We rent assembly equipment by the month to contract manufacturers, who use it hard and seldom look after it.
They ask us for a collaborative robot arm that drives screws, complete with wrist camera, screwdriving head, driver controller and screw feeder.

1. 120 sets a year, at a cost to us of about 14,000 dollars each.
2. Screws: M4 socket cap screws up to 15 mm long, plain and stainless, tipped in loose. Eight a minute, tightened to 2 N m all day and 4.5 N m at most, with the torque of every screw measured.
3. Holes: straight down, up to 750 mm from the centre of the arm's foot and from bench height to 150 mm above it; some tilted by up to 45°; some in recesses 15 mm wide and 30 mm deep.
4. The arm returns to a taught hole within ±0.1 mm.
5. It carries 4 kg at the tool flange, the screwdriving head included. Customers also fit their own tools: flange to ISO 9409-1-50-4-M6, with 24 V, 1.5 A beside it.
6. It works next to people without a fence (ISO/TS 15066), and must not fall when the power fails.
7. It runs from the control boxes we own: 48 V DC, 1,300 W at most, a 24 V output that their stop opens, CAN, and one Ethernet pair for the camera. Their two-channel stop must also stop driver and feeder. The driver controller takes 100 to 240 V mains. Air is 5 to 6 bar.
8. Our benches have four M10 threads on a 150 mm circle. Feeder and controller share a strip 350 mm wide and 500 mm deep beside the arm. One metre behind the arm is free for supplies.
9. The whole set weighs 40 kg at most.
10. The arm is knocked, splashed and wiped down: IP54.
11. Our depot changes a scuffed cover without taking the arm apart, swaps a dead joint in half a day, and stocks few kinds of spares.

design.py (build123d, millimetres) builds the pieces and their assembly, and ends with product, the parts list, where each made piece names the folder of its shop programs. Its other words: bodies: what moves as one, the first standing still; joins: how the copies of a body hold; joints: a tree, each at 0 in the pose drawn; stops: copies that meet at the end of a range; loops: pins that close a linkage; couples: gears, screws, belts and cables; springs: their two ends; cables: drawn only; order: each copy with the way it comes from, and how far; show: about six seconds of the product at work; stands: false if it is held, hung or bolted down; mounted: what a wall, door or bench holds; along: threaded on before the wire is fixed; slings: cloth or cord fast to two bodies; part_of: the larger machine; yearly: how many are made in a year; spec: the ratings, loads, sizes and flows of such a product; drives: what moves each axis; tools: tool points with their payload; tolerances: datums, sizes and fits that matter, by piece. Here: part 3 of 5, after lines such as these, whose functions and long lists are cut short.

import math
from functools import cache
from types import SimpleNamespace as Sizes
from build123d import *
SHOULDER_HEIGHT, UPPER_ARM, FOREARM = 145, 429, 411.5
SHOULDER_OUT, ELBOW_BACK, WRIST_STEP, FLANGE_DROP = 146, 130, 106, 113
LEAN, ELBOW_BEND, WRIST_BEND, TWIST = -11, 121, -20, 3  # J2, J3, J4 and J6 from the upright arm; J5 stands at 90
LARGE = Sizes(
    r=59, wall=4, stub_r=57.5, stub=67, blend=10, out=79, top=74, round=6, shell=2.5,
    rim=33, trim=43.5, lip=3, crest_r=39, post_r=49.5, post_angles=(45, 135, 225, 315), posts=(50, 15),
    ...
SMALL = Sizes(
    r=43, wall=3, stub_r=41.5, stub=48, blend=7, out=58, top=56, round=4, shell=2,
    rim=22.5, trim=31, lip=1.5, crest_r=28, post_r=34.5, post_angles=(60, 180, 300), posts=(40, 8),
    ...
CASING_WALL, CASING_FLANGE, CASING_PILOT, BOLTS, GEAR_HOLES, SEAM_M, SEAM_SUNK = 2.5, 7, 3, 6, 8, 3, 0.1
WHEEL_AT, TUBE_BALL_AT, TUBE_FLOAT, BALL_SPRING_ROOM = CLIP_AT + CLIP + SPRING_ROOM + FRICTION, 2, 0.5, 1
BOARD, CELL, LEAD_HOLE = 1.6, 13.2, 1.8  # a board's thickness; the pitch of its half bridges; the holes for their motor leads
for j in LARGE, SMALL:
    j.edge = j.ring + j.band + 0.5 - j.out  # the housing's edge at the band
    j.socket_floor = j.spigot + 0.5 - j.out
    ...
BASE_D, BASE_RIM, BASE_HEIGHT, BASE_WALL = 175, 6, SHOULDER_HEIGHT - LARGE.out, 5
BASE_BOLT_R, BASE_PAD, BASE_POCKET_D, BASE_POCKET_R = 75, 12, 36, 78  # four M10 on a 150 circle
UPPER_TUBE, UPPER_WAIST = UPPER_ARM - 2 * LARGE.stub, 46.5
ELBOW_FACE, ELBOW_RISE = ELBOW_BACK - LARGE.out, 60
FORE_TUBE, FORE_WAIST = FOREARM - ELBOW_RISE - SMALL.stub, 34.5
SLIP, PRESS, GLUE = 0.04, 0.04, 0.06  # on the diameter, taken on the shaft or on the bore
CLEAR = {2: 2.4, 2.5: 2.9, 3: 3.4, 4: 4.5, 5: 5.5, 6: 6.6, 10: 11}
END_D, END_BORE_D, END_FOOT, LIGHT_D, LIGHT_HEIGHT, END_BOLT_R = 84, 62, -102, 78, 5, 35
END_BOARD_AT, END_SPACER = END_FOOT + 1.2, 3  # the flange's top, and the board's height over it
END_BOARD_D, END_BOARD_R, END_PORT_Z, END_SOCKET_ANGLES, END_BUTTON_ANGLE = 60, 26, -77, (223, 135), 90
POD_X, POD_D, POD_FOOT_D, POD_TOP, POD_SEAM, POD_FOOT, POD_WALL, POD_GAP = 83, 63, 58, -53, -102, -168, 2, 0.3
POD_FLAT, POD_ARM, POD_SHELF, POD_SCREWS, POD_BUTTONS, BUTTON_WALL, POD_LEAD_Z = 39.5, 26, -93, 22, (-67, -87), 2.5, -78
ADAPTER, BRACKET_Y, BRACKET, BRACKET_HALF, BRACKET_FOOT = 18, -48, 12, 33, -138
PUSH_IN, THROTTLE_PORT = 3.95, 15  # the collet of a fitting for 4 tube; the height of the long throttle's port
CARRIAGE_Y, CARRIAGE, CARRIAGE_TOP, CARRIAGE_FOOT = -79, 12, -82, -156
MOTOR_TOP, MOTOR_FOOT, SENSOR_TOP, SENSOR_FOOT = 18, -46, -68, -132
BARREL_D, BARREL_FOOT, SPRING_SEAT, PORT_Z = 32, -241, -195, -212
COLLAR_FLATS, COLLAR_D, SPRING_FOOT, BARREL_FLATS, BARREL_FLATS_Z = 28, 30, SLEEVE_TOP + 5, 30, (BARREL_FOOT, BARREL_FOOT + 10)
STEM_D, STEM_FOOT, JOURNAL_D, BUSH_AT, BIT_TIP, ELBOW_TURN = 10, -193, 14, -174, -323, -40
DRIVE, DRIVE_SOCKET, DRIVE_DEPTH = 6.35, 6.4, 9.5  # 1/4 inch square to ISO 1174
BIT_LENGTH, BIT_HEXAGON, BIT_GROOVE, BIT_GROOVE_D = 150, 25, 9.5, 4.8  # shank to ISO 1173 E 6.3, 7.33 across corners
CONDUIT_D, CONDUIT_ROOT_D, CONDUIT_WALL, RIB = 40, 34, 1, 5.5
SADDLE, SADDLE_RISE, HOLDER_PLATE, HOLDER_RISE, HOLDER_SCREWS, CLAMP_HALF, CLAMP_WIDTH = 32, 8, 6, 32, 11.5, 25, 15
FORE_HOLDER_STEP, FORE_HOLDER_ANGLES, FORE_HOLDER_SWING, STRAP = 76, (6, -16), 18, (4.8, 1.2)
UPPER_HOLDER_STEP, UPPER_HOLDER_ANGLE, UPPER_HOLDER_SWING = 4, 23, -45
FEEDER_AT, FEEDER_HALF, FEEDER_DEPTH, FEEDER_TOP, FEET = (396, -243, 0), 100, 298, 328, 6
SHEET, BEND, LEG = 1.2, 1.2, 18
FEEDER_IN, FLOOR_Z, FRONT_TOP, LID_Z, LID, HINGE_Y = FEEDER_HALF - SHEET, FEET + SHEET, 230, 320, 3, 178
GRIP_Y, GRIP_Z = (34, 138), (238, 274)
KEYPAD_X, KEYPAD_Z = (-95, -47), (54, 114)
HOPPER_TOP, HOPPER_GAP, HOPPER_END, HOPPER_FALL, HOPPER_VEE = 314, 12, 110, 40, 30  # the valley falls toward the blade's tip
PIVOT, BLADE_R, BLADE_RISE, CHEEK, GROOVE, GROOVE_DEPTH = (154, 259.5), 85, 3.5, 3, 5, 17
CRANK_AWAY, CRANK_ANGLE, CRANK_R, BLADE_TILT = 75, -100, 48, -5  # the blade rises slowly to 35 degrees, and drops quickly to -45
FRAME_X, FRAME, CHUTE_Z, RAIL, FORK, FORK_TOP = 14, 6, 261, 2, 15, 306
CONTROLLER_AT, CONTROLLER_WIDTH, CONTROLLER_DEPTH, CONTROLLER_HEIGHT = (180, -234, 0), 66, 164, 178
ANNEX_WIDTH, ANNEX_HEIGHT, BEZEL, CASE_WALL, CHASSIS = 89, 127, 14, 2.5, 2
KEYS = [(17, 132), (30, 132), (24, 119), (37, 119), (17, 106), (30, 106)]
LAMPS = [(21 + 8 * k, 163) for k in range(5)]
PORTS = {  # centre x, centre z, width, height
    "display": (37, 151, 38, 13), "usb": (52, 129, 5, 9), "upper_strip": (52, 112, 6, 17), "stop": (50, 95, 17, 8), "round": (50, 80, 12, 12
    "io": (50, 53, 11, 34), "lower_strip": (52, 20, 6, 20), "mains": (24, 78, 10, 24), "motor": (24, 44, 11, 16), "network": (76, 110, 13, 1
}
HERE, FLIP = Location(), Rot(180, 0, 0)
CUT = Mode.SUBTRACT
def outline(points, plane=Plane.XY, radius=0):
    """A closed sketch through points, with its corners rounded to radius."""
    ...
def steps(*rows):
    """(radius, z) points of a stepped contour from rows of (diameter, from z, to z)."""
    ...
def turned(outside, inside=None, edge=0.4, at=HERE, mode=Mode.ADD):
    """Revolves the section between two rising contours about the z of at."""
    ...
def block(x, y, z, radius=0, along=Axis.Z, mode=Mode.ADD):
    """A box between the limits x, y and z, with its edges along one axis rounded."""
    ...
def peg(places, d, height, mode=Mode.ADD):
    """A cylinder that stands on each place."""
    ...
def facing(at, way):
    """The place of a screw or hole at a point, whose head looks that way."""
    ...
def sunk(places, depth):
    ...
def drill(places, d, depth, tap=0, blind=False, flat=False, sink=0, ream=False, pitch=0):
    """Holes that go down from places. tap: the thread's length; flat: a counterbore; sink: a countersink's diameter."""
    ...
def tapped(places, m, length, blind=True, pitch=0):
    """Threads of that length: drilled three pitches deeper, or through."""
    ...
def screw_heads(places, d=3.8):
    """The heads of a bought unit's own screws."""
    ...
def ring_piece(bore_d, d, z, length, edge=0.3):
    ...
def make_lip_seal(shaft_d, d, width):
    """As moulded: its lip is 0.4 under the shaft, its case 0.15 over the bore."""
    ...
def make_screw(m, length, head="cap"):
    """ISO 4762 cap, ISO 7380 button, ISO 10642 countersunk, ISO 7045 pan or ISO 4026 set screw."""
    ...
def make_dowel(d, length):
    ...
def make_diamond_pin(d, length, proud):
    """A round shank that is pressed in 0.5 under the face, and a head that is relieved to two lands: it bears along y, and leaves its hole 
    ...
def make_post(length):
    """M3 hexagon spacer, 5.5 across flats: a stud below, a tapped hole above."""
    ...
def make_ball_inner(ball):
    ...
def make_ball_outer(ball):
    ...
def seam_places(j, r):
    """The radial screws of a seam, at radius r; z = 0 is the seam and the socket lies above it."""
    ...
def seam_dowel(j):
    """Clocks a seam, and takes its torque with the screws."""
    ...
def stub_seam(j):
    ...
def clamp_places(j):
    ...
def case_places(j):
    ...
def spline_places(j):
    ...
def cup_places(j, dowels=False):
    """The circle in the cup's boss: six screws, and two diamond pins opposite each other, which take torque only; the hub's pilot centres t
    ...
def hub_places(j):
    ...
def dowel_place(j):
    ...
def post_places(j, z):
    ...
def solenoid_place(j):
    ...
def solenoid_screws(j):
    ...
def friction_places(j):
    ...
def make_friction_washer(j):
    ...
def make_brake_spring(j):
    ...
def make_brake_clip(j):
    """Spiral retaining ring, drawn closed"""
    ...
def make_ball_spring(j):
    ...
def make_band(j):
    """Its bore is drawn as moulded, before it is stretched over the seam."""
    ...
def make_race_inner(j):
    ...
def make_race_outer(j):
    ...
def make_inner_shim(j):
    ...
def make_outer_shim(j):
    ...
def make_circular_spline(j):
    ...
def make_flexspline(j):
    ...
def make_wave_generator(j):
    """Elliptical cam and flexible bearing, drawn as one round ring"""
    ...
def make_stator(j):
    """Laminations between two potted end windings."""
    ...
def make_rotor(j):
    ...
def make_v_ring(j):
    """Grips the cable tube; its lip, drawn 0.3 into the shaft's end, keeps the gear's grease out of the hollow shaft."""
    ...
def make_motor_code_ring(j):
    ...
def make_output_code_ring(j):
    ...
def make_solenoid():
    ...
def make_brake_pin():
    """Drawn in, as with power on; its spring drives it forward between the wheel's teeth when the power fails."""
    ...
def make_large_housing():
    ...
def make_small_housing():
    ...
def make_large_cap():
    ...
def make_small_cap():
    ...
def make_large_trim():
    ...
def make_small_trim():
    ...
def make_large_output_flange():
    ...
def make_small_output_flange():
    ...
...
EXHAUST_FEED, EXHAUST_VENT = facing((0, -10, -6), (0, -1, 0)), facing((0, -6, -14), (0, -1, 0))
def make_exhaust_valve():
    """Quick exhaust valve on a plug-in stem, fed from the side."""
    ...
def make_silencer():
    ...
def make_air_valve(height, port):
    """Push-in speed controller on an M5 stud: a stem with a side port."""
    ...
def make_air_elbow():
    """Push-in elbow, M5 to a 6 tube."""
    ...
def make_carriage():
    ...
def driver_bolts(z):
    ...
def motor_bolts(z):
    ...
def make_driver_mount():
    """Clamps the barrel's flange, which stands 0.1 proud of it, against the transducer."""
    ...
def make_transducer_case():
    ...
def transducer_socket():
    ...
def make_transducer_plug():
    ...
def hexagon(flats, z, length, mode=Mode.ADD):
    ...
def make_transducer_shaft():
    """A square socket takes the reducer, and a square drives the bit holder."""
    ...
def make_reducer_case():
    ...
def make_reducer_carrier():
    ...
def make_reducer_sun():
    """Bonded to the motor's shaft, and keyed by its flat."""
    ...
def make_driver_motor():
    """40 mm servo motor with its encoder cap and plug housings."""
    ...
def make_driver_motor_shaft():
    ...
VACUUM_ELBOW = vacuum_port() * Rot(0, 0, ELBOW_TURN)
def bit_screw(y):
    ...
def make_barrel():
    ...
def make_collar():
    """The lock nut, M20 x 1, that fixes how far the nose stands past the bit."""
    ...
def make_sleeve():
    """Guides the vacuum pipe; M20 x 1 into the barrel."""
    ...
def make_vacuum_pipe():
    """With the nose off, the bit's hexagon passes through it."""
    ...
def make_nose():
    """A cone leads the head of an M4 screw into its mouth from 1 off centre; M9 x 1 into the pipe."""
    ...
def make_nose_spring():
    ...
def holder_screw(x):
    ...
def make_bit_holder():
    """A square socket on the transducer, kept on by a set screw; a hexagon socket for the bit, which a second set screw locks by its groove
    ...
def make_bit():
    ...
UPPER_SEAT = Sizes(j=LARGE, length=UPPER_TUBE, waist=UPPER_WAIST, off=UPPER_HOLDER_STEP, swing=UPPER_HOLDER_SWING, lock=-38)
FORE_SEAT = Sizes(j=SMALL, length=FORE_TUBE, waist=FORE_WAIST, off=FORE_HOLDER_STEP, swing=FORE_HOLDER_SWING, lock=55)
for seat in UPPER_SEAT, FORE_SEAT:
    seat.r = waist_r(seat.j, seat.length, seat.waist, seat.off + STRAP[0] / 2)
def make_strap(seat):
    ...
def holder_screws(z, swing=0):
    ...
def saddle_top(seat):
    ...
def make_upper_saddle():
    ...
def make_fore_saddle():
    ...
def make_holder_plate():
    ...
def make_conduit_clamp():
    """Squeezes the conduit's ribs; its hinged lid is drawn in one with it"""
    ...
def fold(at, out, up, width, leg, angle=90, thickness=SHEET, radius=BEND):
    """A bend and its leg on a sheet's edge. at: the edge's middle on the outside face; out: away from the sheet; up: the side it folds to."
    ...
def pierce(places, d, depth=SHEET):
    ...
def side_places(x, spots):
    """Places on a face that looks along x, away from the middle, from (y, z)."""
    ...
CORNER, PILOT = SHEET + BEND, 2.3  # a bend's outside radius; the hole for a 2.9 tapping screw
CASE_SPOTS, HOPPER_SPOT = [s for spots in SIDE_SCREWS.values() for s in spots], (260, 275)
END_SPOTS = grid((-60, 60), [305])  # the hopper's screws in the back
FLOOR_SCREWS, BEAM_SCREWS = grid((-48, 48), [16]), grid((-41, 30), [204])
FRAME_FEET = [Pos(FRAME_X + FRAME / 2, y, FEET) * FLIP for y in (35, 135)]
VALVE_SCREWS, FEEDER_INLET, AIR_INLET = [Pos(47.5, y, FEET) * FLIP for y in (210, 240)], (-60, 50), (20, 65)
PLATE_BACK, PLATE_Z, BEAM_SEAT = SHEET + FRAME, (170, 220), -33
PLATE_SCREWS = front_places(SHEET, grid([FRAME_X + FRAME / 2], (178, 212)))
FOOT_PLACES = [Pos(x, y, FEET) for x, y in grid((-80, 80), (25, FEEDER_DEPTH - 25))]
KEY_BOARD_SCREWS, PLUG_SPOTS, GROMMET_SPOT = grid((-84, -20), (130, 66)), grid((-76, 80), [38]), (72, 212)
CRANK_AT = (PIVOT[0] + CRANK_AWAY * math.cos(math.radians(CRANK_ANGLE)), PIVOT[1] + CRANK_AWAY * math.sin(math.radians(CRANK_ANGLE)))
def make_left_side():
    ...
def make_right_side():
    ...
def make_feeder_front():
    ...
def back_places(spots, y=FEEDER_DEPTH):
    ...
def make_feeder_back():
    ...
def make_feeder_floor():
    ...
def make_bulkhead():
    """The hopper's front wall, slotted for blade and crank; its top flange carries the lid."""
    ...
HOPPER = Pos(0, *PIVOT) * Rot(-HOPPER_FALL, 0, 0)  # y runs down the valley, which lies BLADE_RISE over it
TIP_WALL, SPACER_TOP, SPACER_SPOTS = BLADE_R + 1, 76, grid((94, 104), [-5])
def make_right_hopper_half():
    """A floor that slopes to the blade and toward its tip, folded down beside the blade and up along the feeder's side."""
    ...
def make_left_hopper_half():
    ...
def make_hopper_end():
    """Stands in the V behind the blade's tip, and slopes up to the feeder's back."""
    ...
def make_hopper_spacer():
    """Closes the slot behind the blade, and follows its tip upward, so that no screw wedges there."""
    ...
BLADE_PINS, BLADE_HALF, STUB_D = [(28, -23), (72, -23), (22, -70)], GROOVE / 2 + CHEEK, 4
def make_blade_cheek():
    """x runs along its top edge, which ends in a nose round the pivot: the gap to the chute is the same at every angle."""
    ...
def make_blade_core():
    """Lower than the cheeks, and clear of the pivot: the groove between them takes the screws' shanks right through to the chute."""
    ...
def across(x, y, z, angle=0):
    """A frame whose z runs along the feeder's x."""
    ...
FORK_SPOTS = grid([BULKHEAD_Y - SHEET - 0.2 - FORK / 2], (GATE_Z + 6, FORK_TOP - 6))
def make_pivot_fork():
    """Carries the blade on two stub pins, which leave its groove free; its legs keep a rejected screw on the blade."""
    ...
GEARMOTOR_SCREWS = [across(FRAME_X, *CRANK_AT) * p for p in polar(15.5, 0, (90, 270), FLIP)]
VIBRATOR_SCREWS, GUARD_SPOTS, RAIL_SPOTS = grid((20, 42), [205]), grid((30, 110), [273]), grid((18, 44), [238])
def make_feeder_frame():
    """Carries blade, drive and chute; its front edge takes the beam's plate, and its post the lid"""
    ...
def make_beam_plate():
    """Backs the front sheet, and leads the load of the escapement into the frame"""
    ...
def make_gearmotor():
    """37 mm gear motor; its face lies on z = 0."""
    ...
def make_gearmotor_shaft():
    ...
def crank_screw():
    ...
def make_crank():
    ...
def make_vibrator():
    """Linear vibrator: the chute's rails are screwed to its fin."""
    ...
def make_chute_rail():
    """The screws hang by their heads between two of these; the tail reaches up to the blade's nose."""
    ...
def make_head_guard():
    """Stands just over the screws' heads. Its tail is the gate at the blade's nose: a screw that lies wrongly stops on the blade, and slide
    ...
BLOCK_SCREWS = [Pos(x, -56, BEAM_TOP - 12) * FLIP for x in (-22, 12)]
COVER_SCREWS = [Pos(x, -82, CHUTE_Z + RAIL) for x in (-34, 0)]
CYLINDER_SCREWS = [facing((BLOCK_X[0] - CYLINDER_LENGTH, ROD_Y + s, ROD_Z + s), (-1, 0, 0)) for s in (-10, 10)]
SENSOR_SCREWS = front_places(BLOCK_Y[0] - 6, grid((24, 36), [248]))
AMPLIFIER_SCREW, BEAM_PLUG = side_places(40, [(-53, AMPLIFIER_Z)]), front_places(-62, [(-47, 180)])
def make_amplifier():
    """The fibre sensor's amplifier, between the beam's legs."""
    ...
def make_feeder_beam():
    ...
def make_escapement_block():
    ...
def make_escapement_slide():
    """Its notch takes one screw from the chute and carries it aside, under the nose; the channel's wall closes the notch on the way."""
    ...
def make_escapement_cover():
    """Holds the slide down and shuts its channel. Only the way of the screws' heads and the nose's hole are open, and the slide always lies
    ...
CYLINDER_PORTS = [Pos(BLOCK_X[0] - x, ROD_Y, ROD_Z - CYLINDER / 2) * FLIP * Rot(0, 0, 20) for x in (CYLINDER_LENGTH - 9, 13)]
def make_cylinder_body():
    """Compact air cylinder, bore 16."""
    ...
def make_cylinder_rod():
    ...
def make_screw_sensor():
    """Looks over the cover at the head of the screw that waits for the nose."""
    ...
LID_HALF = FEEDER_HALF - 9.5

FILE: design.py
def make_rear_lid():
    with BuildPart() as part:
        block((-LID_HALF, LID_HALF), (HINGE_Y + 0.5, FEEDER_DEPTH), (LID_Z, LID_Z + LID), 3)
    return part.part


def make_hinge_leaf(fixed):
    """Clear plastic hinge about x; the fixed leaf has the outer knuckles and the pin."""
    way = -1 if fixed else 1
    with BuildPart() as part:
        block((-20, 20), (way * 3, way * 16), (-2.5, -0.5), 1)
        for a, b in [(-20, -8.1), (8.1, 20)] if fixed else [(-8, 8)]:
            peg([facing((a, 0, 0), (1, 0, 0))], 4.8, b - a)
            block((a, b), (way * 1.2, way * 4), (-2.4, -0.5))
        peg([facing((-9, 0, 0), (1, 0, 0))], 2 if fixed else 2.1, 18, Mode.ADD if fixed else CUT)
    return part.part


def make_grip():
    """Snap-in flush pull; the panel's face is z = 0."""
    long, high = (GRIP_Y[1] - GRIP_Y[0]) / 2 - 0.1, (GRIP_Z[1] - GRIP_Z[0]) / 2 - 0.1
    with BuildPart() as part:
        block((-long - 4, long + 4), (-high - 4, high + 4), (0, 2), 6)
        block((-long, long), (-high, high), (-22, 0), 4)
        for s in -1, 1:
            extrude(outline([(s * long, -SHEET), (s * (long + 0.7), -SHEET), (s * long, -6)], Plane.XZ), 5, both=True)
        block((2 - long, long - 2), (2 - high, high - 2), (-20, 2), 3, mode=CUT)
    return part.part


def make_keypad():
    with BuildPart() as part:
        block(KEYPAD_X, (-0.8, 0), KEYPAD_Z, 4, Axis.Y)
        for z in 68, 79, 90:
            block((-67, -58), (-1.6, -0.8), (z - 4.5, z + 4.5), 1.5, Axis.Y)
        peg(front_places(-0.8, grid([-86], (68, 76, 84, 92))), 2.4, 0.3)  # the lamps' windows
    return part.part


@cache
def make_bung(hole, bore=0):
    """A rubber plug or grommet for a hole in the sheet; the sheet's face is z = 0."""
    with BuildPart() as part:
        turned([(hole / 2 - 1, -4), *steps((hole + 1.5, -2.5, -SHEET), (hole, -SHEET, 0)), (hole / 2 + 2.5, 0), (hole / 2 + 1.5, 2)], steps((bore, -4, 2)), 0)
    return part.part


def make_foot():
    with BuildPart() as part:
        turned([(8.4, -FEET), (10, 0)], edge=0)
    return part.part


def make_standoff():
    return ring_piece(3, 4.2, 0, 10, 0)


@cache
def make_nut(m, flats, height, insert=0):
    """insert: the height of a lock nut's nylon collar."""
    with BuildPart() as part:
        hexagon(flats, 0, height)
        if insert:
            turned([(0.47 * flats, height), (0.4 * flats, height + insert)], edge=0)
        peg([HERE], m, height + insert, CUT)
    return part.part


@cache
def make_tapping_screw(length, flush=False):
    head = [(1.45, -1.85), (3.3, 0)] if flush else [(1.45, 0), (2.75, 0), (2.75, 1.3), (1.8, 2.4)]
    with BuildPart() as part:
        turned([(0.3, -length), (1.45, 2.3 - length), *head], edge=0)
        for angle in 0, 90:
            with Locations(Pos(0, 0, head[-1][1]) * Rot(0, 0, angle)):
                Box(3, 0.7, 2.4, mode=CUT)
    return part.part


@cache
def make_socket(thread, d, height):
    """A round panel socket; the panel's face is z = 0."""
    with BuildPart() as part:
        turned(steps((thread, -10, 0), (d, 0, 3), (d - 3, 3, height)), [(0, -10), (0, 4), *steps((d - 7, 4, height))])
        block((-1, 1), (d / 2 - 5, d / 2 - 3), (4, height - 1))
    return part.part


def make_air_inlet():
    """Push-in bulkhead union for 4 tube, with the panel's face on z = 0"""
    with BuildPart() as part:
        turned(steps((12, -14, 0), (10, 0, 12)), steps((PUSH_IN, -14, -5), (3, -5, 3), (PUSH_IN, 3, 12)), 0.3)
        hexagon(14, 0, 4)
        peg([HERE], 3, 4, CUT)
    return part.part


def make_feeder_valve():
    with BuildPart() as part:
        block((40, 55), (200, 270), (FLOOR_Z, FLOOR_Z + 22), 2)
        block((42, 53), (250, 268), (FLOOR_Z + 22, FLOOR_Z + 30), 1)
        peg([p * FLIP for p in sunk(VALVE_SCREWS, SHEET)], 3, 6, CUT)
    return part.part

KEY_BOARD = Plane((0, 10, 0), x_dir=(-1, 0, 0), z_dir=(0, 1, 0)).location


def make_feeder_board():
    with BuildPart() as part:
        block((12, 92), (58, 138), (0, BOARD), 3)
        peg([Pos(-x, z) for x, z in KEY_BOARD_SCREWS], 3.2, BOARD, CUT)
    return part.part


# ================================================================ driver controller

PANEL_SCREWS = [(9, 148), (36, 14), (79, 62)]
CASE_SCREWS = grid([8], (20, CONTROLLER_HEIGHT - 5.5)) + grid((26, CONTROLLER_DEPTH - 12), (5.5, CONTROLLER_HEIGHT - 5.5))  # the first two hold the front
EARTH_BAR, EARTH_FIXING, EARTH_STUD = ((CHASSIS, 24), (-5, 13), (0.5, 10.5)), (8.5, 5.5), (23, 45)
EARTH_SCREWS = front_places(EARTH_BAR[1][0], grid((8.5, 18.5), [EARTH_FIXING[1]]))
SERVO_SCREWS, SUPPLY_SCREWS, SERVO_LEADS = grid((40, 90, 140), (101, 157)), grid((50, 130), [50]), (48, 128)
PANEL = Plane((0, BEZEL + BOARD, 0), x_dir=(1, 0, 0), z_dir=(0, -1, 0)).location
SERVO = Plane((10, 0, 0), x_dir=(0, 1, 0), z_dir=(1, 0, 0)).location


def chassis_places(spots, x=0):
    return [facing((x, y, z), (-1, 0, 0)) for y, z in spots]


def controller_face(inset=0, left=0, y=0):
    """The outline of the front: the main case and the lower annex."""
    right, top = ANNEX_WIDTH - inset, CONTROLLER_HEIGHT - inset
    edge = [(left, inset), (right - 16, inset), (right, inset + 13), (right, ANNEX_HEIGHT - inset), (CONTROLLER_WIDTH - inset, ANNEX_HEIGHT - inset),
        (CONTROLLER_WIDTH - inset, top), (left, top)]
    with BuildSketch(Plane.XZ.offset(-y)) as face:
        add(outline(edge))
        fillet([v for v in face.vertices() if v.X > 10], 5)
    return face.sketch


def window(spot, y, grow, mode=Mode.ADD):
    x, z, width, height = spot
    block((x - width / 2 - grow, x + width / 2 + grow), y, (z - height / 2 - grow, z + height / 2 + grow), 0.8, Axis.Y, mode)


KEY_SIZE, LAMP_SIZE = (10.5, 10.5), (6, 4)


def panel_windows(y, grow):
    for spot in [PORTS["display"], *[(*k, *KEY_SIZE) for k in KEYS], *[(*k, *LAMP_SIZE) for k in LAMPS]]:
        window(spot, y, grow, CUT)


def case_lugs(spots):
    """Blocks behind the chassis for its screws."""
    for y, z in spots:
        block((CHASSIS, CHASSIS + 10), (y - 6, y + 6), (z - 4, z + 4))
    peg([p * FLIP for p in chassis_places(spots, CHASSIS)], PILOT, 9, CUT)


def make_controller_front():
    with BuildPart() as part:
        extrude(controller_face(), BEZEL, dir=(0, 1, 0))
        chamfer(part.faces().sort_by(Axis.Y)[0].edges(), 1.5)
        extrude(controller_face(CASE_WALL, CHASSIS + 1.5, CASE_WALL), BEZEL, dir=(0, 1, 0), mode=CUT)
        block((0, CHASSIS), (3.7, BEZEL), (0, CONTROLLER_HEIGHT), mode=CUT)
        bosses = [p * FLIP for p in back_places(PANEL_SCREWS, BEZEL)]
        peg(bosses, 7, BEZEL - 1.5)
        peg(bosses, PILOT, 10, CUT)
        case_lugs(CASE_SCREWS[:2])
        panel_windows((0, CASE_WALL), 0.3)
        for name, spot in PORTS.items():
            if name != "display":
                window(spot, (0, CASE_WALL), 0.3, CUT)
        window((77, 66, 17, 50), (0, 0.6), 0, CUT)  # the option slot's blank
        block((0, EARTH_BAR[0][1] + 0.3), (0, BEZEL), (0, EARTH_BAR[2][1] + 0.3), mode=CUT)
        for k in range(7):
            window((76, 18 + 3 * k, 9, 1.7), (0, CASE_WALL), 0, CUT)
    return part.part


def make_controller_cover():
    back = CONTROLLER_DEPTH - CHASSIS - 0.3
    with BuildPart() as part:
        extrude(controller_face(0, CHASSIS, BEZEL), back - BEZEL, dir=(0, 1, 0))
        extrude(outline([(110, ANNEX_HEIGHT + 1), (back, 70), (back, ANNEX_HEIGHT + 1)], Plane.YZ.offset(CONTROLLER_WIDTH + 0.5)), 30, dir=(1, 0, 0), mode=CUT)
        with BuildPart(mode=CUT):
            extrude(controller_face(CASE_WALL, 0, BEZEL), back - BEZEL, dir=(0, 1, 0))
            extrude(outline([(106.5, ANNEX_HEIGHT + 1), (back, 66), (back, ANNEX_HEIGHT + 1)], Plane.YZ.offset(CONTROLLER_WIDTH - CASE_WALL)), 30,
                dir=(1, 0, 0), mode=CUT)
        block((0, 2 * CHASSIS), (CONTROLLER_DEPTH - 2 * CHASSIS, back), (0, CONTROLLER_HEIGHT), mode=CUT)
        case_lugs(CASE_SCREWS[2:])
        for y in range(45, 135, 18):
            block((6, 9), (y, y + 14), (CONTROLLER_HEIGHT - CASE_WALL, CONTROLLER_HEIGHT), mode=CUT)
        for y in range(24, 140, 6):  # air enters through the slanted foot of the annex, which stands clear of the bench
            block((ANNEX_WIDTH - 13, ANNEX_WIDTH - 4.5), (y, y + 3), (0, 14), mode=CUT)
        for x in 14, CONTROLLER_WIDTH - 12:  # the seams along the top
            block((x, x + 0.8), (BEZEL, back), (CONTROLLER_HEIGHT - 0.6, CONTROLLER_HEIGHT), mode=CUT)
        block((CONTROLLER_WIDTH - 1.2, CONTROLLER_WIDTH), (70, 92), (140, 156), 1, Axis.X, CUT)  # the service port's blank
    return part.part


def make_controller_chassis():
    end = CONTROLLER_DEPTH - 2 * CHASSIS
    with BuildPart() as part:
        block((0, CHASSIS), (4, end), (0, CONTROLLER_HEIGHT))
        fold((0, end, CONTROLLER_HEIGHT / 2), (0, 1, 0), (1, 0, 0), CONTROLLER_HEIGHT, ANNEX_WIDTH - 2 * CHASSIS, 90, CHASSIS, CHASSIS)
        block((CONTROLLER_WIDTH, ANNEX_WIDTH), (end, CONTROLLER_DEPTH), (70, CONTROLLER_HEIGHT), mode=CUT)
        back = (CONTROLLER_DEPTH - CHASSIS, CONTROLLER_DEPTH)
        block((12, CONTROLLER_WIDTH), back, (CONTROLLER_HEIGHT - 8, CONTROLLER_HEIGHT + 7), 3, Axis.Y)  # the ear that it may hang by
        pierce(back_places([(CONTROLLER_WIDTH - 7, CONTROLLER_HEIGHT + 2)], CONTROLLER_DEPTH), 5, CHASSIS)
        for z in range(116, 168, 7):  # where the warm air leaves
            block((18, 58), back, (z, z + 3), 1.4, Axis.Y, CUT)
        drill(chassis_places([*CASE_SCREWS, *SUPPLY_SCREWS, EARTH_FIXING]), CLEAR[3], CHASSIS, sink=6.72)
        pierce(chassis_places(SERVO_SCREWS), 4.2, CHASSIS)
        pierce(chassis_places([EARTH_STUD]), 4, CHASSIS)
    return part.part


def make_earth_bar():
    """The earth terminal for the motor's lead, on a bare patch of the chassis."""
    with BuildPart() as part:
        block(*EARTH_BAR)
        tapped(EARTH_SCREWS, 4, 7.5)
        tapped(chassis_places([EARTH_FIXING], CHASSIS), 3, 7)
    return part.part


def make_earth_stud():
    """Self-clinching, for the mains inlet's earth wire alone"""
    with BuildPart() as part:
        turned([*steps((4, 0, 9.5)), (1.55, 10)], edge=0)
    return part.part


def make_earth_lug():
    """A toothed ring terminal, with its barrel toward +x."""
    with BuildPart() as part:
        peg([HERE], 8, 0.8)
        block((0, 13), (-1.8, 1.8), (0, 0.8))
        peg([facing((7, 0, 1.9), (1, 0, 0))], 3.6, 6)
        peg([HERE], 4.3, 0.8, CUT)
    return part.part


def make_overlay():
    with BuildPart() as part:
        extrude(outline([(8, 96), (39, 96), (45, 102), (45, 138), (62, 138), (62, 170), (8, 170)], Plane.XZ, 3), 0.5, dir=(0, -1, 0))
        panel_windows((-0.5, 0), 0.3)
    return part.part


def make_panel_board():
    with BuildPart() as part:
        extrude(outline([(6, 11), (76, 11), (85, 19), (85, 122), (62, 122), (62, 167), (6, 167)], radius=1.5), BOARD, dir=(0, 0, 1))
        peg([Pos(*s) for s in PANEL_SCREWS], 3.2, BOARD, CUT)
        for x, z, width, height in PORTS["mains"], PORTS["motor"]:
            block((x - width / 2 - 1, x + width / 2 + 1), (z - height / 2 - 1, z + height / 2 + 1), (0, BOARD), 1.5, mode=CUT)
    return part.part


def make_servo_board():
    with BuildPart() as part:
        block((34, 146), (95, 163), (0, BOARD), 3)
        peg([Pos(*s) for s in SERVO_SCREWS], 3.2, BOARD, CUT)
        peg([Pos(*SERVO_LEADS) * Pos(0, k * CELL) for k in (-1, 0, 1)], LEAD_HOLE, BOARD, CUT)
    return part.part


def make_power_supply():
    with BuildPart() as part:
        block((CHASSIS, CHASSIS + 32), (30, 152), (14, 86), 2, Axis.X)
        peg([p * FLIP for p in chassis_places(SUPPLY_SCREWS, CHASSIS)], 3, 5, CUT)
    return part.part


@cache
def make_panel_part(width, height, proud, hollow=0, mouth_d=0, jacks=0):
    """A key, lamp, display or socket that stands on the panel board and shows through the front: a plain body without its contacts"""
    with BuildPart() as part:
        block((-width / 2, width / 2), (-height / 2, height / 2), (0, BEZEL + proud), 0.8)
        if hollow:
            half = height / 2 - hollow - jacks
            block((hollow - width / 2, width / 2 - hollow), (-half, half), (BEZEL - 6, BEZEL + proud), mode=CUT)
        if mouth_d:
            peg([Pos(0, 0, BEZEL - 6)], mouth_d, 6 + proud, CUT)
        if jacks:
            screw_heads([Pos(0, side * (height / 2 - 3), BEZEL + proud) for side in (-1, 1)], jacks)
    return part.part


def make_snap_socket(name):
    """A power socket that snaps into the front and reaches through the panel board."""
    spot = x, z, width, height = PORTS[name]
    with BuildPart() as part:
        window(spot, (0, BEZEL + 4), 0.2)
        window(spot, (-0.8, 0), 1.2)
        for s in -1, 1:
            extrude(outline([(x + s * width / 2, CASE_WALL), (x + s * (width / 2 + 0.8), CASE_WALL), (x + s * width / 2, CASE_WALL + 5)], Plane.XY.offset(z)),
                3, both=True)
        window(spot, (-0.8, 7), -1.2, CUT)
    return part.part


# ================================================================ where everything stands

AT_SHOULDER = Pos(-SHOULDER_OUT, 0, SHOULDER_HEIGHT) * Rot(LEAN, 0, 0)
AT_ELBOW = AT_SHOULDER * Pos(ELBOW_BACK, 0, UPPER_ARM) * Rot(ELBOW_BEND, 0, 0)
AT_WRIST = AT_ELBOW * Pos(-WRIST_STEP, 0, FOREARM) * Rot(WRIST_BEND, 0, 0)
AT_HAND = AT_WRIST * Pos(0, 0, WRIST_STEP) * Rot(-90, 0, 0)
HEAD = AT_HAND * Rot(0, 0, TWIST)
DRIVER, FEEDER, CONTROLLER = HEAD * SPINDLE, Pos(*FEEDER_AT), Pos(*CONTROLLER_AT)
UPPER, FORE = AT_SHOULDER * Pos(0, 0, LARGE.stub), AT_ELBOW * Pos(0, 0, ELBOW_RISE)
UPPER_LINK = UPPER * Rot(0, 0, 180)


def level(at, direction):
    """A frame whose z runs that way, with its x level."""
    return Plane(at, x_dir=Vector(0, 0, 1).cross(Vector(direction)), z_dir=direction).location


def frame(at, cap_way, stub_way):
    return Plane(at, x_dir=stub_way, z_dir=cap_way).location


SIZE = [LARGE] * 3 + [SMALL] * 3
HOUSINGS = [
    frame((0, 0, SHOULDER_HEIGHT), (0, 0, 1), (-1, 0, 0)),
    AT_SHOULDER * frame((0, 0, 0), (-1, 0, 0), (0, 0, 1)),
    AT_SHOULDER * frame((0, 0, UPPER_ARM), (-1, 0, 0), (0, 0, -1)),
    AT_ELBOW * frame((0, 0, FOREARM), (1, 0, 0), (0, 0, -1)),
    AT_WRIST * frame((0, 0, 0), (0, 0, -1), (1, 0, 0)),
    AT_HAND * frame((0, 0, 0), (0, 0, 1), (0, 1, 0)),
]
SEAMS = [Pos(0, 0, BASE_HEIGHT), HOUSINGS[0] * stub_seam(LARGE), AT_ELBOW * elbow_seams()[0], HOUSINGS[4] * stub_seam(SMALL), HOUSINGS[5] * stub_seam(SMALL),
    HEAD * Pos(0, 0, -SMALL.out)]
OUTPUTS = [seam * Pos(0, 0, j.out) for seam, j in zip(SEAMS, SIZE)]
LARGE_IN, SMALL_IN, LARGE_OUT, SMALL_OUT = HOUSINGS[:3], HOUSINGS[3:], OUTPUTS[:3], OUTPUTS[3:]
LARGE_SEAMS = SEAMS[:3] + [UPPER_LINK * end for end in tube_ends(UPPER_TUBE)]
SMALL_SEAMS = SEAMS[3:] + [FORE * end for end in tube_ends(FORE_TUBE)]

UPPER_SADDLE = UPPER * Pos(0, 0, UPPER_TUBE / 2 + UPPER_HOLDER_STEP) * Rot(0, 0, UPPER_HOLDER_ANGLE)
FORE_STRAPS = [FORE * Pos(0, 0, FORE_TUBE / 2 + side * FORE_HOLDER_STEP) * Rot(0, 0, angle) for side, angle in zip((-1, 1), FORE_HOLDER_ANGLES)]
FORE_SADDLES = [FORE_STRAPS[0] * Rot(0, 180, 0), FORE_STRAPS[1]]
HOLDER_PLATES = [UPPER_SADDLE * saddle_top(UPPER_SEAT)] + [s * saddle_top(FORE_SEAT) for s in FORE_SADDLES]
HOLDERS = [plate * Rot(0, 0, seat.swing) for plate, seat in zip(HOLDER_PLATES, (UPPER_SEAT, FORE_SEAT, FORE_SEAT))]
# The conduit's lower end lies in a loose loop on the bench, which lets it wind round the base with J1; its air unit is clear of the shoulder's sweep
AIR_UNIT_HALF, AIR_UNIT_LENGTH, CONDUIT_KNEE = 23, 70, (-42, 112, 165)
CONDUIT_LOOP = [((-10, 430, AIR_UNIT_HALF), (0.2, 1, 0)), ((5, 505, AIR_UNIT_HALF), (0.2, 1, 0)), ((48, 720, 21), (0.2, 1, 0)), ((142, 826, 21), (1, 0.3, 0)),
    ((278, 790, 21), (1, -1, 0)), ((302, 650, 21), (-0.4, -1, 0)), ((165, 375, 21), (-0.5, -1, 0)), ((60, 185, 55), (-0.6, -0.8, 0.5))]  # place and way
AIR_UNIT = level(*CONDUIT_LOOP[0]) * Pos(0, 0, -50)
CLAMP_EYES = [holder * Pos(0, 0, HOLDER_PLATE + HOLDER_RISE) * Rot(-90 * sense, 0, 0) for holder, sense in zip(HOLDERS, (1, -1, 1))]  # z runs toward the head
CONDUIT_START, CONDUIT_BOW = (-95, 135, 243), [(-259, 130, 428), (-303, 144, 526), (-266, 136, 641), (-141, 78, 679), (-66, 16, 642)]

BLADE = [across(x, *PIVOT, BLADE_TILT) for x in (-BLADE_HALF, -GROOVE / 2, GROOVE / 2)]
CRANK = across(FRAME_X - 6.5, *CRANK_AT, CRANK_ANGLE)
GEARMOTOR = across(FRAME_X + FRAME, *CRANK_AT)
HINGES = [Pos(x, HINGE_Y, LID_Z + LID + 2.5) for x in (-57, 57)]
GRIPS = [Plane((x, sum(GRIP_Y) / 2, sum(GRIP_Z) / 2), x_dir=(0, 1, 0), z_dir=(x, 0, 0)).location for x in (-FEEDER_HALF, FEEDER_HALF)]
PANEL_FACE = PANEL * Pos(0, 0, BOARD)
CASE_PLACES, HOPPER_PLACES = (side_places(-FEEDER_HALF, spots) + side_places(FEEDER_HALF, spots) for spots in (CASE_SPOTS, [HOPPER_SPOT]))
HOPPER_PLACES += back_places(END_SPOTS)
EARTH = CONTROLLER * Plane((0, *EARTH_STUD), x_dir=(0, 0, 1), z_dir=(1, 0, 0)).location
PAN_PLACES = front_places(0, FLOOR_SCREWS) + back_places(FLOOR_SCREWS)
MOUNT_PLACES = front_places(CARRIAGE_FACE - 12, MOUNT_BOLTS)


def copies(frames, piece, places=(HERE,)):
    return [f * p * piece for f in (frames if isinstance(frames, list) else [frames]) for p in places]


def panel_copy(name, proud, hollow=0, **more):
    x, z, width, height = PORTS[name]
    return CONTROLLER * PANEL_FACE * Pos(x, z) * make_panel_part(width, height, proud, hollow, **more)


def make_air_unit():
    """Holds the slide's valves and the vacuum ejector. It lies on its lugs, by which it is screwed to the bench; air and leads plug in on top."""
    half = AIR_UNIT_HALF
    with BuildPart() as part:
        block((-half, half), (-half, half), (0, 50), 10)
        block((-half - 13, half + 13), (-half, 4 - half), (15, 35), 4, Axis.Y)
        peg([facing((x, -half, 25), (0, 1, 0)) for x in (-half - 6, half + 6)], CLEAR[5], 4, CUT)
        turned(steps((45, 50, AIR_UNIT_LENGTH)), steps((CONDUIT_D + 0.5, 50, AIR_UNIT_LENGTH)), 1)
        for z, d in (10, 11), (32, 22):
            turned(steps((d, 0, 6)), steps((d - 5, 0, 6)), at=facing((0, half, z), (0, 1, 0)))
    return part.part


def conduit_path():
    """Straight through each clamp, and in a free bow over the elbow."""
    ends = [[(eye * Pos(0, 0, z)).position for z in (-CLAMP_WIDTH / 2 - RIB, CLAMP_WIDTH / 2 + RIB)] for eye in CLAMP_EYES]
    ways = [Plane(eye).z_dir for eye in CLAMP_EYES]
    with BuildLine() as path:
        TangentArc(ends[0][0], CONDUIT_START, tangent=-ways[0])
        Line(*ends[0])
        Spline(ends[0][1], *CONDUIT_BOW, ends[1][0], tangents=ways[:2], tangent_scalars=(1, 1))
        Line(*ends[1])
        Spline(ends[1][1], ends[2][0], tangents=ways[1:], tangent_scalars=(1, 1))
        Line(*ends[2])
    return path.wire()


def conduit_stations(distances):
    """Planes square to the conduit, which don't twist about it."""
    path, x = conduit_path(), Vector(0, 1, 0)
    backward = (path @ 0 - Vector(CONDUIT_START)).length > 1
    for s in distances:
        u = 1 - s / path.length if backward else s / path.length
        along = -(path % u) if backward else path % u
        x = (x - along * x.dot(along)).normalized()
        yield Plane(path @ u, x_dir=x, z_dir=along)


def make_conduit():
    """Ribbed outside; its bore is drawn smooth"""
    rows = [(RIB * (k + part), d) for k in range(int(conduit_path().length / RIB))
        for part, d in ((0, CONDUIT_ROOT_D), (0.15, CONDUIT_D), (0.6, CONDUIT_D), (0.75, CONDUIT_ROOT_D))]
    planes = list(conduit_stations(s for s, _ in rows))
    outside = [Wire.make_circle(d / 2, plane) for plane, (_, d) in zip(planes, rows)]
    inside = [Wire.make_circle(CONDUIT_ROOT_D / 2 - CONDUIT_WALL, plane) for plane in (*planes[:-6:8], planes[-1])]
    walls = [face for wires in (outside, inside) for face in Shell.make_loft(wires, ruled=True).faces()]
    with BuildPart() as part:
        add(Solid(Shell([*walls, *(Face(outside[end], [inside[end]]) for end in (0, -1))])), clean=False)
    return part.part


if __name__ == "__main__":
    assembly = Compound(children=[
        HERE * make_base(),  # Base-1
        *copies(HERE, make_bench_bolt(), base_bolts(BASE_PAD + 2)),  # Base bolt
        *copies(HERE, ring_piece(10.5, 20, 0, 2), base_bolts()),  # Base washer
        base_socket() * make_socket(20, 26, 20),  # Arm socket-1
        UPPER_LINK * make_upper_arm(),  # Upper arm-1
        AT_ELBOW * make_elbow(),  # Elbow-1
        FORE * make_forearm(),  # Forearm-1
        *copies(LARGE_IN, make_large_housing()),  # Large housing
        *copies(LARGE_IN, make_large_cap()),  # Large cap
        *copies(LARGE_IN, make_large_trim()),  # Large trim
        *copies(LARGE_IN, make_large_clamp_ring()),  # Large clamp ring
        *copies(LARGE_IN, make_large_gear_case()),  # Large gear case
        *copies(LARGE_IN, make_large_motor_casing()),  # Large motor casing
        *copies(LARGE_IN, make_large_motor_shaft()),  # Large motor shaft
        *copies(LARGE_IN, make_large_brake_wheel()),  # Large brake wheel
        *copies(LARGE_IN, make_large_brake_hub()),  # Large brake hub
        *copies(LARGE_IN, make_friction_washer(LARGE), friction_places(LARGE)),  # Large friction washer
        *copies(LARGE_IN, make_brake_spring(LARGE)),  # Large brake spring
        *copies(LARGE_IN, make_brake_clip(LARGE)),  # Large brake clip
        *copies(LARGE_OUT, make_large_output_flange()),  # Large output flange
        *copies(LARGE_OUT, make_large_hub()),  # Large hub
        *copies(LARGE_OUT, make_large_cable_tube()),  # Large cable tube
        *copies(LARGE_OUT, make_large_cable_bush()),  # Large cable bush
        *copies(LARGE_IN, make_large_drive_board(), [Pos(0, 0, LARGE.board_at)]),  # Large drive board
        *copies(LARGE_IN, make_race_outer(LARGE)),  # Large race outer
        *copies(LARGE_IN, make_outer_shim(LARGE)),  # Large outer shim
        *copies(LARGE_IN, make_circular_spline(LARGE)),  # Large circular spline
        *copies(LARGE_IN, make_wave_generator(LARGE)),  # Large wave generator
        *copies(LARGE_IN, make_stator(LARGE)),  # Large stator
        *copies(LARGE_IN, make_rotor(LARGE)),  # Large rotor
        *copies(LARGE_IN, make_lip_seal(*LARGE.seal), [Pos(0, 0, LARGE.plate_at)]),  # Large shaft seal
        *copies(LARGE_IN, make_motor_code_ring(LARGE)),  # Large motor code ring
        *copies(LARGE_OUT, make_race_inner(LARGE)),  # Large race inner
        *copies(LARGE_OUT, make_inner_shim(LARGE)),  # Large inner shim
        *copies(LARGE_OUT, make_flexspline(LARGE)),  # Large flexspline
        *copies(LARGE_OUT, make_v_ring(LARGE)),  # Large v ring
        *copies(LARGE_OUT, make_output_code_ring(LARGE)),  # Large output code ring
        *copies(LARGE_IN, make_ball_inner(LARGE.ball), [Pos(0, 0, LARGE.front_ball_at), Pos(0, 0, LARGE.rear_ball_at)]),  # Large ball inner
        *copies(LARGE_IN, make_ball_outer(LARGE.ball), [Pos(0, 0, LARGE.front_ball_at), Pos(0, 0, LARGE.rear_ball_at)]),  # Large ball outer
        *copies(LARGE_IN, make_ball_spring(LARGE)),  # Large ball spring
        *copies(LARGE_OUT, make_ball_inner(LARGE.tube_ball), [Pos(0, 0, LARGE.rear + TUBE_BALL_AT)]),  # Large tube ball inner
        *copies(LARGE_IN, make_ball_outer(LARGE.tube_ball), [Pos(0, 0, LARGE.rear + TUBE_BALL_AT)]),  # Large tube ball outer
        *copies(LARGE_IN, make_solenoid(), solenoid_place(LARGE)),  # Large brake solenoid
        *copies(LARGE_IN, make_brake_pin(), solenoid_place(LARGE)),  # Large brake pin
        *copies(LARGE_IN, make_screw(3, 6), solenoid_screws(LARGE)),  # Large solenoid screw
        *copies(LARGE_IN, make_screw(LARGE.m, LARGE.clamp_screw, "sunk"), clamp_places(LARGE)),  # Large clamp screw
        *copies(LARGE_IN, make_screw(LARGE.m, LARGE.case_screw), case_places(LARGE)),  # Large case screw
        *copies(LARGE_IN, make_screw(LARGE.m, LARGE.spline_screw), spline_places(LARGE)),  # Large spline screw
        *copies(LARGE_OUT, make_screw(LARGE.cup_m, LARGE.cup_screw), cup_places(LARGE)),  # Large cup screw
        *copies(LARGE_OUT, make_diamond_pin(LARGE.cup_m, LARGE.cup_screw, LARGE.boss), sunk(cup_places(LARGE, dowels=True), LARGE.cup_screw)),  # Large cup dowel
        *copies(LARGE_OUT, make_screw(LARGE.hub_m, LARGE.hub_screw), hub_places(LARGE)),  # Large hub screw
        *copies(LARGE_OUT, make_dowel(LARGE.dowel, 8), sunk(dowel_place(LARGE), 3)),  # Large hub dowel
        *copies(LARGE_IN, make_post(LARGE.posts[0]), post_places(LARGE, LARGE.post_at)),  # Large board post
        *copies(LARGE_IN, make_post(LARGE.posts[1]), post_places(LARGE, LARGE.board_at + BOARD)),  # Large cap post
        *copies(LARGE_IN, make_screw(3, 6, "button"), post_places(LARGE, LARGE.cap_seat + LARGE.shell)),  # Large cap screw
        *copies(LARGE_SEAMS, make_screw(SEAM_M, LARGE.seam_screw, "sunk"), seam_places(LARGE, LARGE.seat_d / 2 - SEAM_SUNK)),  # Large seam screw
        *copies(LARGE_SEAMS, make_dowel(*LARGE.seam_dowel), sunk([seam_dowel(LARGE)], LARGE.seam_dowel[1] / 2)),  # Large seam dowel
        *copies(LARGE_SEAMS, make_band(LARGE)),  # Large band
        *copies(SMALL_IN, make_small_housing()),  # Small housing
        *copies(SMALL_IN, make_small_cap()),  # Small cap
        *copies(SMALL_IN, make_small_trim()),  # Small trim
        *copies(SMALL_IN, make_small_clamp_ring()),  # Small clamp ring
        *copies(SMALL_IN, make_small_gear_case()),  # Small gear case
        *copies(SMALL_IN, make_small_motor_casing()),  # Small motor casing
        *copies(SMALL_IN, make_small_motor_shaft()),  # Small motor shaft
        *copies(SMALL_IN, make_small_brake_wheel()),  # Small brake wheel
        *copies(SMALL_IN, make_small_brake_hub()),  # Small brake hub
        *copies(SMALL_IN, make_friction_washer(SMALL), friction_places(SMALL)),  # Small friction washer
        *copies(SMALL_IN, make_brake_spring(SMALL)),  # Small brake spring
        *copies(SMALL_IN, make_brake_clip(SMALL)),  # Small brake clip
        *copies(SMALL_OUT, make_small_output_flange()),  # Small output flange
        *copies(SMALL_OUT, make_small_hub()),  # Small hub
        *copies(SMALL_OUT, make_small_cable_tube()),  # Small cable tube
        *copies(SMALL_OUT, make_small_cable_bush()),  # Small cable bush
        *copies(SMALL_IN, make_small_drive_board(), [Pos(0, 0, SMALL.board_at)]),  # Small drive board
        *copies(SMALL_IN, make_race_outer(SMALL)),  # Small race outer
        *copies(SMALL_IN, make_outer_shim(SMALL)),  # Small outer shim
        *copies(SMALL_IN, make_circular_spline(SMALL)),  # Small circular spline
        *copies(SMALL_IN, make_wave_generator(SMALL)),  # Small wave generator
        *copies(SMALL_IN, make_stator(SMALL)),  # Small stator
        *copies(SMALL_IN, make_rotor(SMALL)),  # Small rotor
        *copies(SMALL_IN, make_lip_seal(*SMALL.seal), [Pos(0, 0, SMALL.plate_at)]),  # Small shaft seal
        *copies(SMALL_IN, make_motor_code_ring(SMALL)),  # Small motor code ring
        *copies(SMALL_OUT, make_race_inner(SMALL)),  # Small race inner
        *copies(SMALL_OUT, make_inner_shim(SMALL)),  # Small inner shim
        *copies(SMALL_OUT, make_flexspline(SMALL)),  # Small flexspline
        *copies(SMALL_OUT, make_v_ring(SMALL)),  # Small v ring
        *copies(SMALL_OUT, make_output_code_ring(SMALL)),  # Small output code ring
        *copies(SMALL_IN, make_ball_inner(SMALL.ball), [Pos(0, 0, SMALL.front_ball_at), Pos(0, 0, SMALL.rear_ball_at)]),  # Small ball inner
        *copies(SMALL_IN, make_ball_outer(SMALL.ball), [Pos(0, 0, SMALL.front_ball_at), Pos(0, 0, SMALL.rear_ball_at)]),  # Small ball outer
        *copies(SMALL_IN, make_ball_spring(SMALL)),  # Small ball spring
        *copies(SMALL_OUT, make_ball_inner(SMALL.tube_ball), [Pos(0, 0, SMALL.rear + TUBE_BALL_AT)]),  # Small tube ball inner
        *copies(SMALL_IN, make_ball_outer(SMALL.tube_ball), [Pos(0, 0, SMALL.rear + TUBE_BALL_AT)]),  # Small tube ball outer
        *copies(SMALL_IN, make_solenoid(), solenoid_place(SMALL)),  # Small brake solenoid
        *copies(SMALL_IN, make_brake_pin(), solenoid_place(SMALL)),  # Small brake pin
        *copies(SMALL_IN, make_screw(3, 6), solenoid_screws(SMALL)),  # Small solenoid screw
        *copies(SMALL_IN, make_screw(SMALL.m, SMALL.clamp_screw, "sunk"), clamp_places(SMALL)),  # Small clamp screw
        *copies(SMALL_IN, make_screw(SMALL.m, SMALL.case_screw), case_places(SMALL)),  # Small case screw
        *copies(SMALL_IN, make_screw(SMALL.m, SMALL.spline_screw), spline_places(SMALL)),  # Small spline screw
        *copies(SMALL_OUT, make_screw(SMALL.cup_m, SMALL.cup_screw), cup_places(SMALL)),  # Small cup screw
        *copies(SMALL_OUT, make_diamond_pin(SMALL.cup_m, SMALL.cup_screw, SMALL.boss), sunk(cup_places(SMALL, dowels=True), SMALL.cup_screw)),  # Small cup dowel
        *copies(SMALL_OUT, make_screw(SMALL.hub_m, SMALL.hub_screw), hub_places(SMALL)),  # Small hub screw
        *copies(SMALL_OUT, make_dowel(SMALL.dowel, 8), sunk(dowel_place(SMALL), 3)),  # Small hub dowel
        *copies(SMALL_IN, make_post(SMALL.posts[0]), post_places(SMALL, SMALL.post_at)),  # Small board post
        *copies(SMALL_IN, make_post(SMALL.posts[1]), post_places(SMALL, SMALL.board_at + BOARD)),  # Small cap post
        *copies(SMALL_IN, make_screw(3, 6, "button"), post_places(SMALL, SMALL.cap_seat + SMALL.shell)),  # Small cap screw
        *copies(SMALL_SEAMS, make_screw(SEAM_M, SMALL.seam_screw, "sunk"), seam_places(SMALL, SMALL.seat_d / 2 - SEAM_SUNK)),  # Small seam screw
        *copies(SMALL_SEAMS, make_dowel(*SMALL.seam_dowel), sunk([seam_dowel(SMALL)], SMALL.seam_dowel[1] / 2)),  # Small seam dowel
        *copies(SMALL_SEAMS, make_band(SMALL)),  # Small band
        HEAD * make_end_module(),  # End module-1
        *copies(HEAD, make_dowel(3 - GLUE, 7.5), light_places(END_BORE_D / 2 + 0.2)),  # Light pipe
        HEAD * make_light_ring(),  # Light ring-1
        HEAD * make_tool_flange(),  # Tool flange-1
        *copies(HEAD, ring_piece(3.2, 6, 0, END_SPACER), end_board_screws(END_BOARD_AT)),  # End board spacer
        HEAD * Pos(0, 0, END_BOARD_AT + END_SPACER) * make_end_board(),  # End board-1
        *copies(HEAD, make_screw(3, 10), end_board_screws(END_BOARD_AT + END_SPACER + BOARD)),  # End board screw
        *copies(HEAD, make_screw(3, 10), end_bolts(7.2 - FLANGE_DROP)),  # Flange screw

        *copies(HEAD, make_port(12, 6), end_ports(END_SOCKET_ANGLES)),  # Tool socket
        *copies(HEAD, make_port(13, 3), end_ports([END_BUTTON_ANGLE])),  # Free button
        HEAD * make_pod_arm(),  # Camera arm-1
        *copies(HEAD, make_screw(4, 12), pod_arm_screws()),  # Camera arm screw
        HEAD * facing((POD_FLAT + 4, 0, POD_LEAD_Z), (1, 0, 0)) * make_lead_grommet(),  # Lead grommet-1
        HEAD * make_pod_cover(),  # Camera cover-1
        HEAD * make_pod_hood(),  # Camera hood-1
        *copies(HEAD, make_tapping_screw(16), pod_screws(POD_SHELF - 3)),  # Hood screw
        *copies(HEAD, make_snap_button(), pod_buttons()),  # Camera button
        HEAD * make_camera(),  # Camera-1
        *copies(HEAD, make_screw(2.5, 18), camera_screws(POD_SHELF - 14)),  # Camera screw
        HEAD * Pos(POD_X, 0, POD_FOOT + 1.5) * make_pod_window(),  # Camera window-1
        HEAD * make_adapter(),  # Adapter-1
        *copies(HEAD, make_screw(6, 20), flange_bolts(7 - FLANGE_DROP - ADAPTER)),  # Adapter screw
        *copies(HEAD, make_diamond_pin(6, 12, 6), flange_dowel(-FLANGE_DROP - 6)),  # Adapter dowel
        HEAD * make_bracket(),  # Bracket-1
        *copies(HEAD, make_screw(5, 16), front_places(BRACKET_FACE + 5, BRACKET_BOLTS)),  # Bracket screw
        *copies(HEAD, make_dowel(HEAD_DOWEL, 10), front_places(BRACKET_Y + DOWEL_IN, BRACKET_DOWELS) + back_places(TABLE_DOWELS, BRACKET_FACE - DOWEL_IN)),  # Bracket dowel
        HEAD * STEM_ELBOW * make_stem_elbow(),  # Stem elbow-1
        HEAD * EXHAUST * make_exhaust_valve(),  # Exhaust valve-1
        HEAD * EXHAUST * EXHAUST_VENT * make_silencer(),  # Silencer-1
        HEAD * make_slide_table(),  # Slide table-1
        HEAD * make_slide_body(),  # Slide body-1
        *copies(HEAD, make_screw(4, 12), slide_screws()),  # Table screw
        *copies(HEAD, make_air_valve(42, THROTTLE_PORT), slide_ports()),  # Slide throttle
        HEAD * make_carriage(),  # Carriage-1
        *copies(HEAD, make_screw(4, 14), front_places(CARRIAGE_FACE + 5, CARRIAGE_BOLTS)),  # Carriage screw
        *copies(HEAD, make_dowel(HEAD_DOWEL, 10), front_places(CARRIAGE_Y + DOWEL_IN, CARRIAGE_DOWELS) + back_places(MOUNT_DOWELS, CARRIAGE_FACE - DOWEL_IN)),  # Carriage dowel
        DRIVER * make_driver_mount(),  # Driver mount-1
        *copies(HEAD, make_screw(4, 20), MOUNT_PLACES),  # Mount screw
        DRIVER * make_transducer_case(),  # Transducer case-1
        DRIVER * make_transducer_shaft(),  # Transducer shaft-1
        DRIVER * transducer_socket() * make_transducer_plug(),  # Transducer plug-1
        *copies(DRIVER, make_screw(3, 30), driver_bolts(CARRIAGE_FOOT)),  # Transducer screw
        DRIVER * make_reducer_case(),  # Driver reducer case-1
        DRIVER * make_reducer_carrier(),  # Driver reducer carrier-1
        DRIVER * make_reducer_sun(),  # Driver reducer sun-1
        DRIVER * make_driver_motor(),  # Driver motor-1
        DRIVER * make_driver_motor_shaft(),  # Driver motor shaft-1
        *copies(DRIVER, make_screw(4, 35), motor_bolts(MOTOR_FOOT + 5)),  # Driver motor screw
        DRIVER * make_barrel(),  # Barrel-1
        DRIVER * Pos(0, 0, SPRING_SEAT + 4) * make_lip_seal(STEM_D, 14, 3),  # Spindle seal-1
        DRIVER * ring_piece(JOURNAL_D, JOURNAL_D + 4 + PRESS, BUSH_AT, 10),  # Spindle bush-1
        DRIVER * make_bit_holder(),  # Bit holder-1
        DRIVER * holder_screw(DRIVE / 2 + 4) * make_screw(4, 4, "set"),  # Holder screw-1
        DRIVER * bit_screw(BIT_GROOVE_D / 2 + 4) * make_screw(4, 4, "set"),  # Bit screw-1
        DRIVER * make_bit(),  # Bit-1
        DRIVER * VACUUM_ELBOW * make_air_elbow(),  # Vacuum elbow-1
        DRIVER * make_collar(),  # Collar-1
        DRIVER * make_sleeve(),  # Sleeve-1
        DRIVER * make_vacuum_pipe(),  # Vacuum pipe-1
        DRIVER * make_nose(),  # Nose-1
        DRIVER * Pos(0, 0, SPRING_FOOT) * make_nose_spring(),  # Nose spring-1
        UPPER_SADDLE * make_upper_saddle(),  # Upper saddle-1
        UPPER_SADDLE * make_strap(UPPER_SEAT),  # Upper strap-1
        *copies(FORE_SADDLES, make_fore_saddle()),  # Fore saddle
        *copies(FORE_STRAPS, make_strap(FORE_SEAT)),  # Fore strap
        *copies(HOLDER_PLATES, make_holder_plate()),  # Holder plate
        *copies(HOLDERS, make_conduit_clamp()),  # Conduit clamp
        *copies(HOLDERS, make_tapping_screw(16), holder_screws(HOLDER_PLATE + 4)),  # Conduit screw
        HERE * make_conduit(),  # Conduit-1
        AIR_UNIT * make_air_unit(),  # Air unit-1
        FEEDER * make_feeder_floor(),  # Feeder floor-1
        *copies(FEEDER, make_foot(), FOOT_PLACES),  # Foot
        FEEDER * make_feeder_front(),  # Feeder front-1
        FEEDER * make_feeder_back(),  # Feeder back-1
        FEEDER * make_left_side(),  # Left side-1
        FEEDER * make_right_side(),  # Right side-1
        *copies(FEEDER, make_tapping_screw(6.5), CASE_PLACES),  # Side screw
        *copies(FEEDER, make_tapping_screw(6.5), PAN_PLACES),  # Floor screw
        *copies(FEEDER, make_grip(), GRIPS),  # Grip
        FEEDER * make_bulkhead(),  # Bulkhead-1
        FEEDER * HOPPER * make_left_hopper_half(),  # Left hopper half-1
        FEEDER * HOPPER * make_right_hopper_half(),  # Right hopper half-1
        FEEDER * HOPPER * make_hopper_end(),  # Hopper end-1
        *copies(FEEDER, make_screw(3, 5, "pan"), HOPPER_PLACES),  # Hopper screw
        *copies(FEEDER, make_nut(3, 5.5, 2.4), [p * FLIP for p in sunk(HOPPER_PLACES, 2 * SHEET)]),  # Hopper nut
        FEEDER * HOPPER * make_hopper_spacer(),  # Hopper spacer-1
        *copies(FEEDER * HOPPER, make_screw(3, 20), side_places(HOPPER_GAP / 2 + SHEET, SPACER_SPOTS)),  # Spacer screw
        *copies(FEEDER * HOPPER, make_nut(3, 5.5, 2.4), side_places(-HOPPER_GAP / 2 - SHEET, SPACER_SPOTS)),  # Spacer nut
        FEEDER * make_feeder_frame(),  # Feeder frame-1
        *copies(FEEDER, make_screw(3, 8, "button"), FRAME_FEET),  # Frame screw
        FEEDER * make_beam_plate(),  # Beam plate-1
        *copies(FEEDER, make_screw(3, 12, "sunk"), PLATE_SCREWS),  # Plate screw
        *copies(FEEDER, make_blade_cheek(), BLADE[::2]),  # Blade cheek
        FEEDER * BLADE[1] * make_blade_core(),  # Blade core-1
        *copies(FEEDER * BLADE[0], make_dowel(4, 10), [Pos(*p, BLADE_HALF - 5) for p in BLADE_PINS]),  # Blade pin
        FEEDER * make_pivot_fork(),  # Pivot fork-1
        *copies(FEEDER, make_dowel(STUB_D, 10), [p for side in (-1, 1) for p in side_places(side * (GROOVE / 2 + 0.3), [PIVOT])]),  # Blade pivot
        *copies(FEEDER, make_screw(4, 14), side_places(FRAME_X + FRAME, FORK_SPOTS)),  # Fork screw
        FEEDER * GEARMOTOR * make_gearmotor(),  # Gearmotor-1
        FEEDER * GEARMOTOR * Rot(0, 0, CRANK_ANGLE) * make_gearmotor_shaft(),  # Gearmotor shaft-1
        *copies(FEEDER, make_screw(3, 10, "sunk"), GEARMOTOR_SCREWS),  # Gearmotor screw
        FEEDER * CRANK * make_crank(),  # Crank-1
        FEEDER * CRANK * crank_screw() * make_screw(3, 4, "set"),  # Crank screw-1
        FEEDER * CRANK * Pos(CRANK_R, 0, -12) * make_dowel(6, 18),  # Crank pin-1
        FEEDER * make_vibrator(),  # Vibrator-1
        *copies(FEEDER, make_screw(4, 12), side_places(FRAME_X + FRAME, VIBRATOR_SCREWS)),  # Vibrator screw
        *copies(FEEDER, make_chute_rail(), [Pos(x, 0, 0) for x in (-GROOVE / 2 - RAIL, GROOVE / 2)]),  # Chute rail
        *copies(FEEDER, make_screw(3, 14), side_places(-GROOVE / 2 - RAIL, RAIL_SPOTS)),  # Rail screw
        *copies(FEEDER, make_nut(3, 5.5, 2.4, 1.6), side_places(GROOVE / 2 + RAIL, RAIL_SPOTS)),  # Rail nut
        FEEDER * make_head_guard(),  # Head guard-1
        *copies(FEEDER, make_post(FRAME_X - RAIL), [facing((FRAME_X, y, z), (-1, 0, 0)) for y, z in GUARD_SPOTS]),  # Guard post
        *copies(FEEDER, make_screw(3, 6), [facing((0, y, z), (-1, 0, 0)) for y, z in GUARD_SPOTS]),  # Guard screw
        FEEDER * make_feeder_beam(),  # Feeder beam-1
        *copies(FEEDER, make_screw(4, 40), front_places(BEAM_SEAT, BEAM_SCREWS)),  # Beam screw
        *copies(FEEDER, make_screw(3, 6, "button"), BEAM_PLUG),  # Beam plug
        FEEDER * make_escapement_block(),  # Escapement block-1
        *copies(FEEDER, make_screw(4, 20), BLOCK_SCREWS),  # Block screw
        FEEDER * make_escapement_slide(),  # Escapement slide-1
        FEEDER * make_escapement_cover(),  # Escapement cover-1
        *copies(FEEDER, make_screw(3, 8), COVER_SCREWS),  # Cover screw
        FEEDER * make_cylinder_body(),  # Cylinder body-1
        FEEDER * make_cylinder_rod(),  # Cylinder rod-1
        *copies(FEEDER, make_screw(3, 60), CYLINDER_SCREWS),  # Cylinder screw
        *copies(FEEDER, make_air_valve(22, 8), CYLINDER_PORTS),  # Cylinder throttle
        FEEDER * make_screw_sensor(),  # Screw sensor-1
        *copies(FEEDER, make_screw(2, 10), SENSOR_SCREWS),  # Sensor screw
        FEEDER * make_amplifier(),  # Sensor amplifier-1
        *copies(FEEDER, make_screw(3, 25), AMPLIFIER_SCREW),  # Amplifier screw
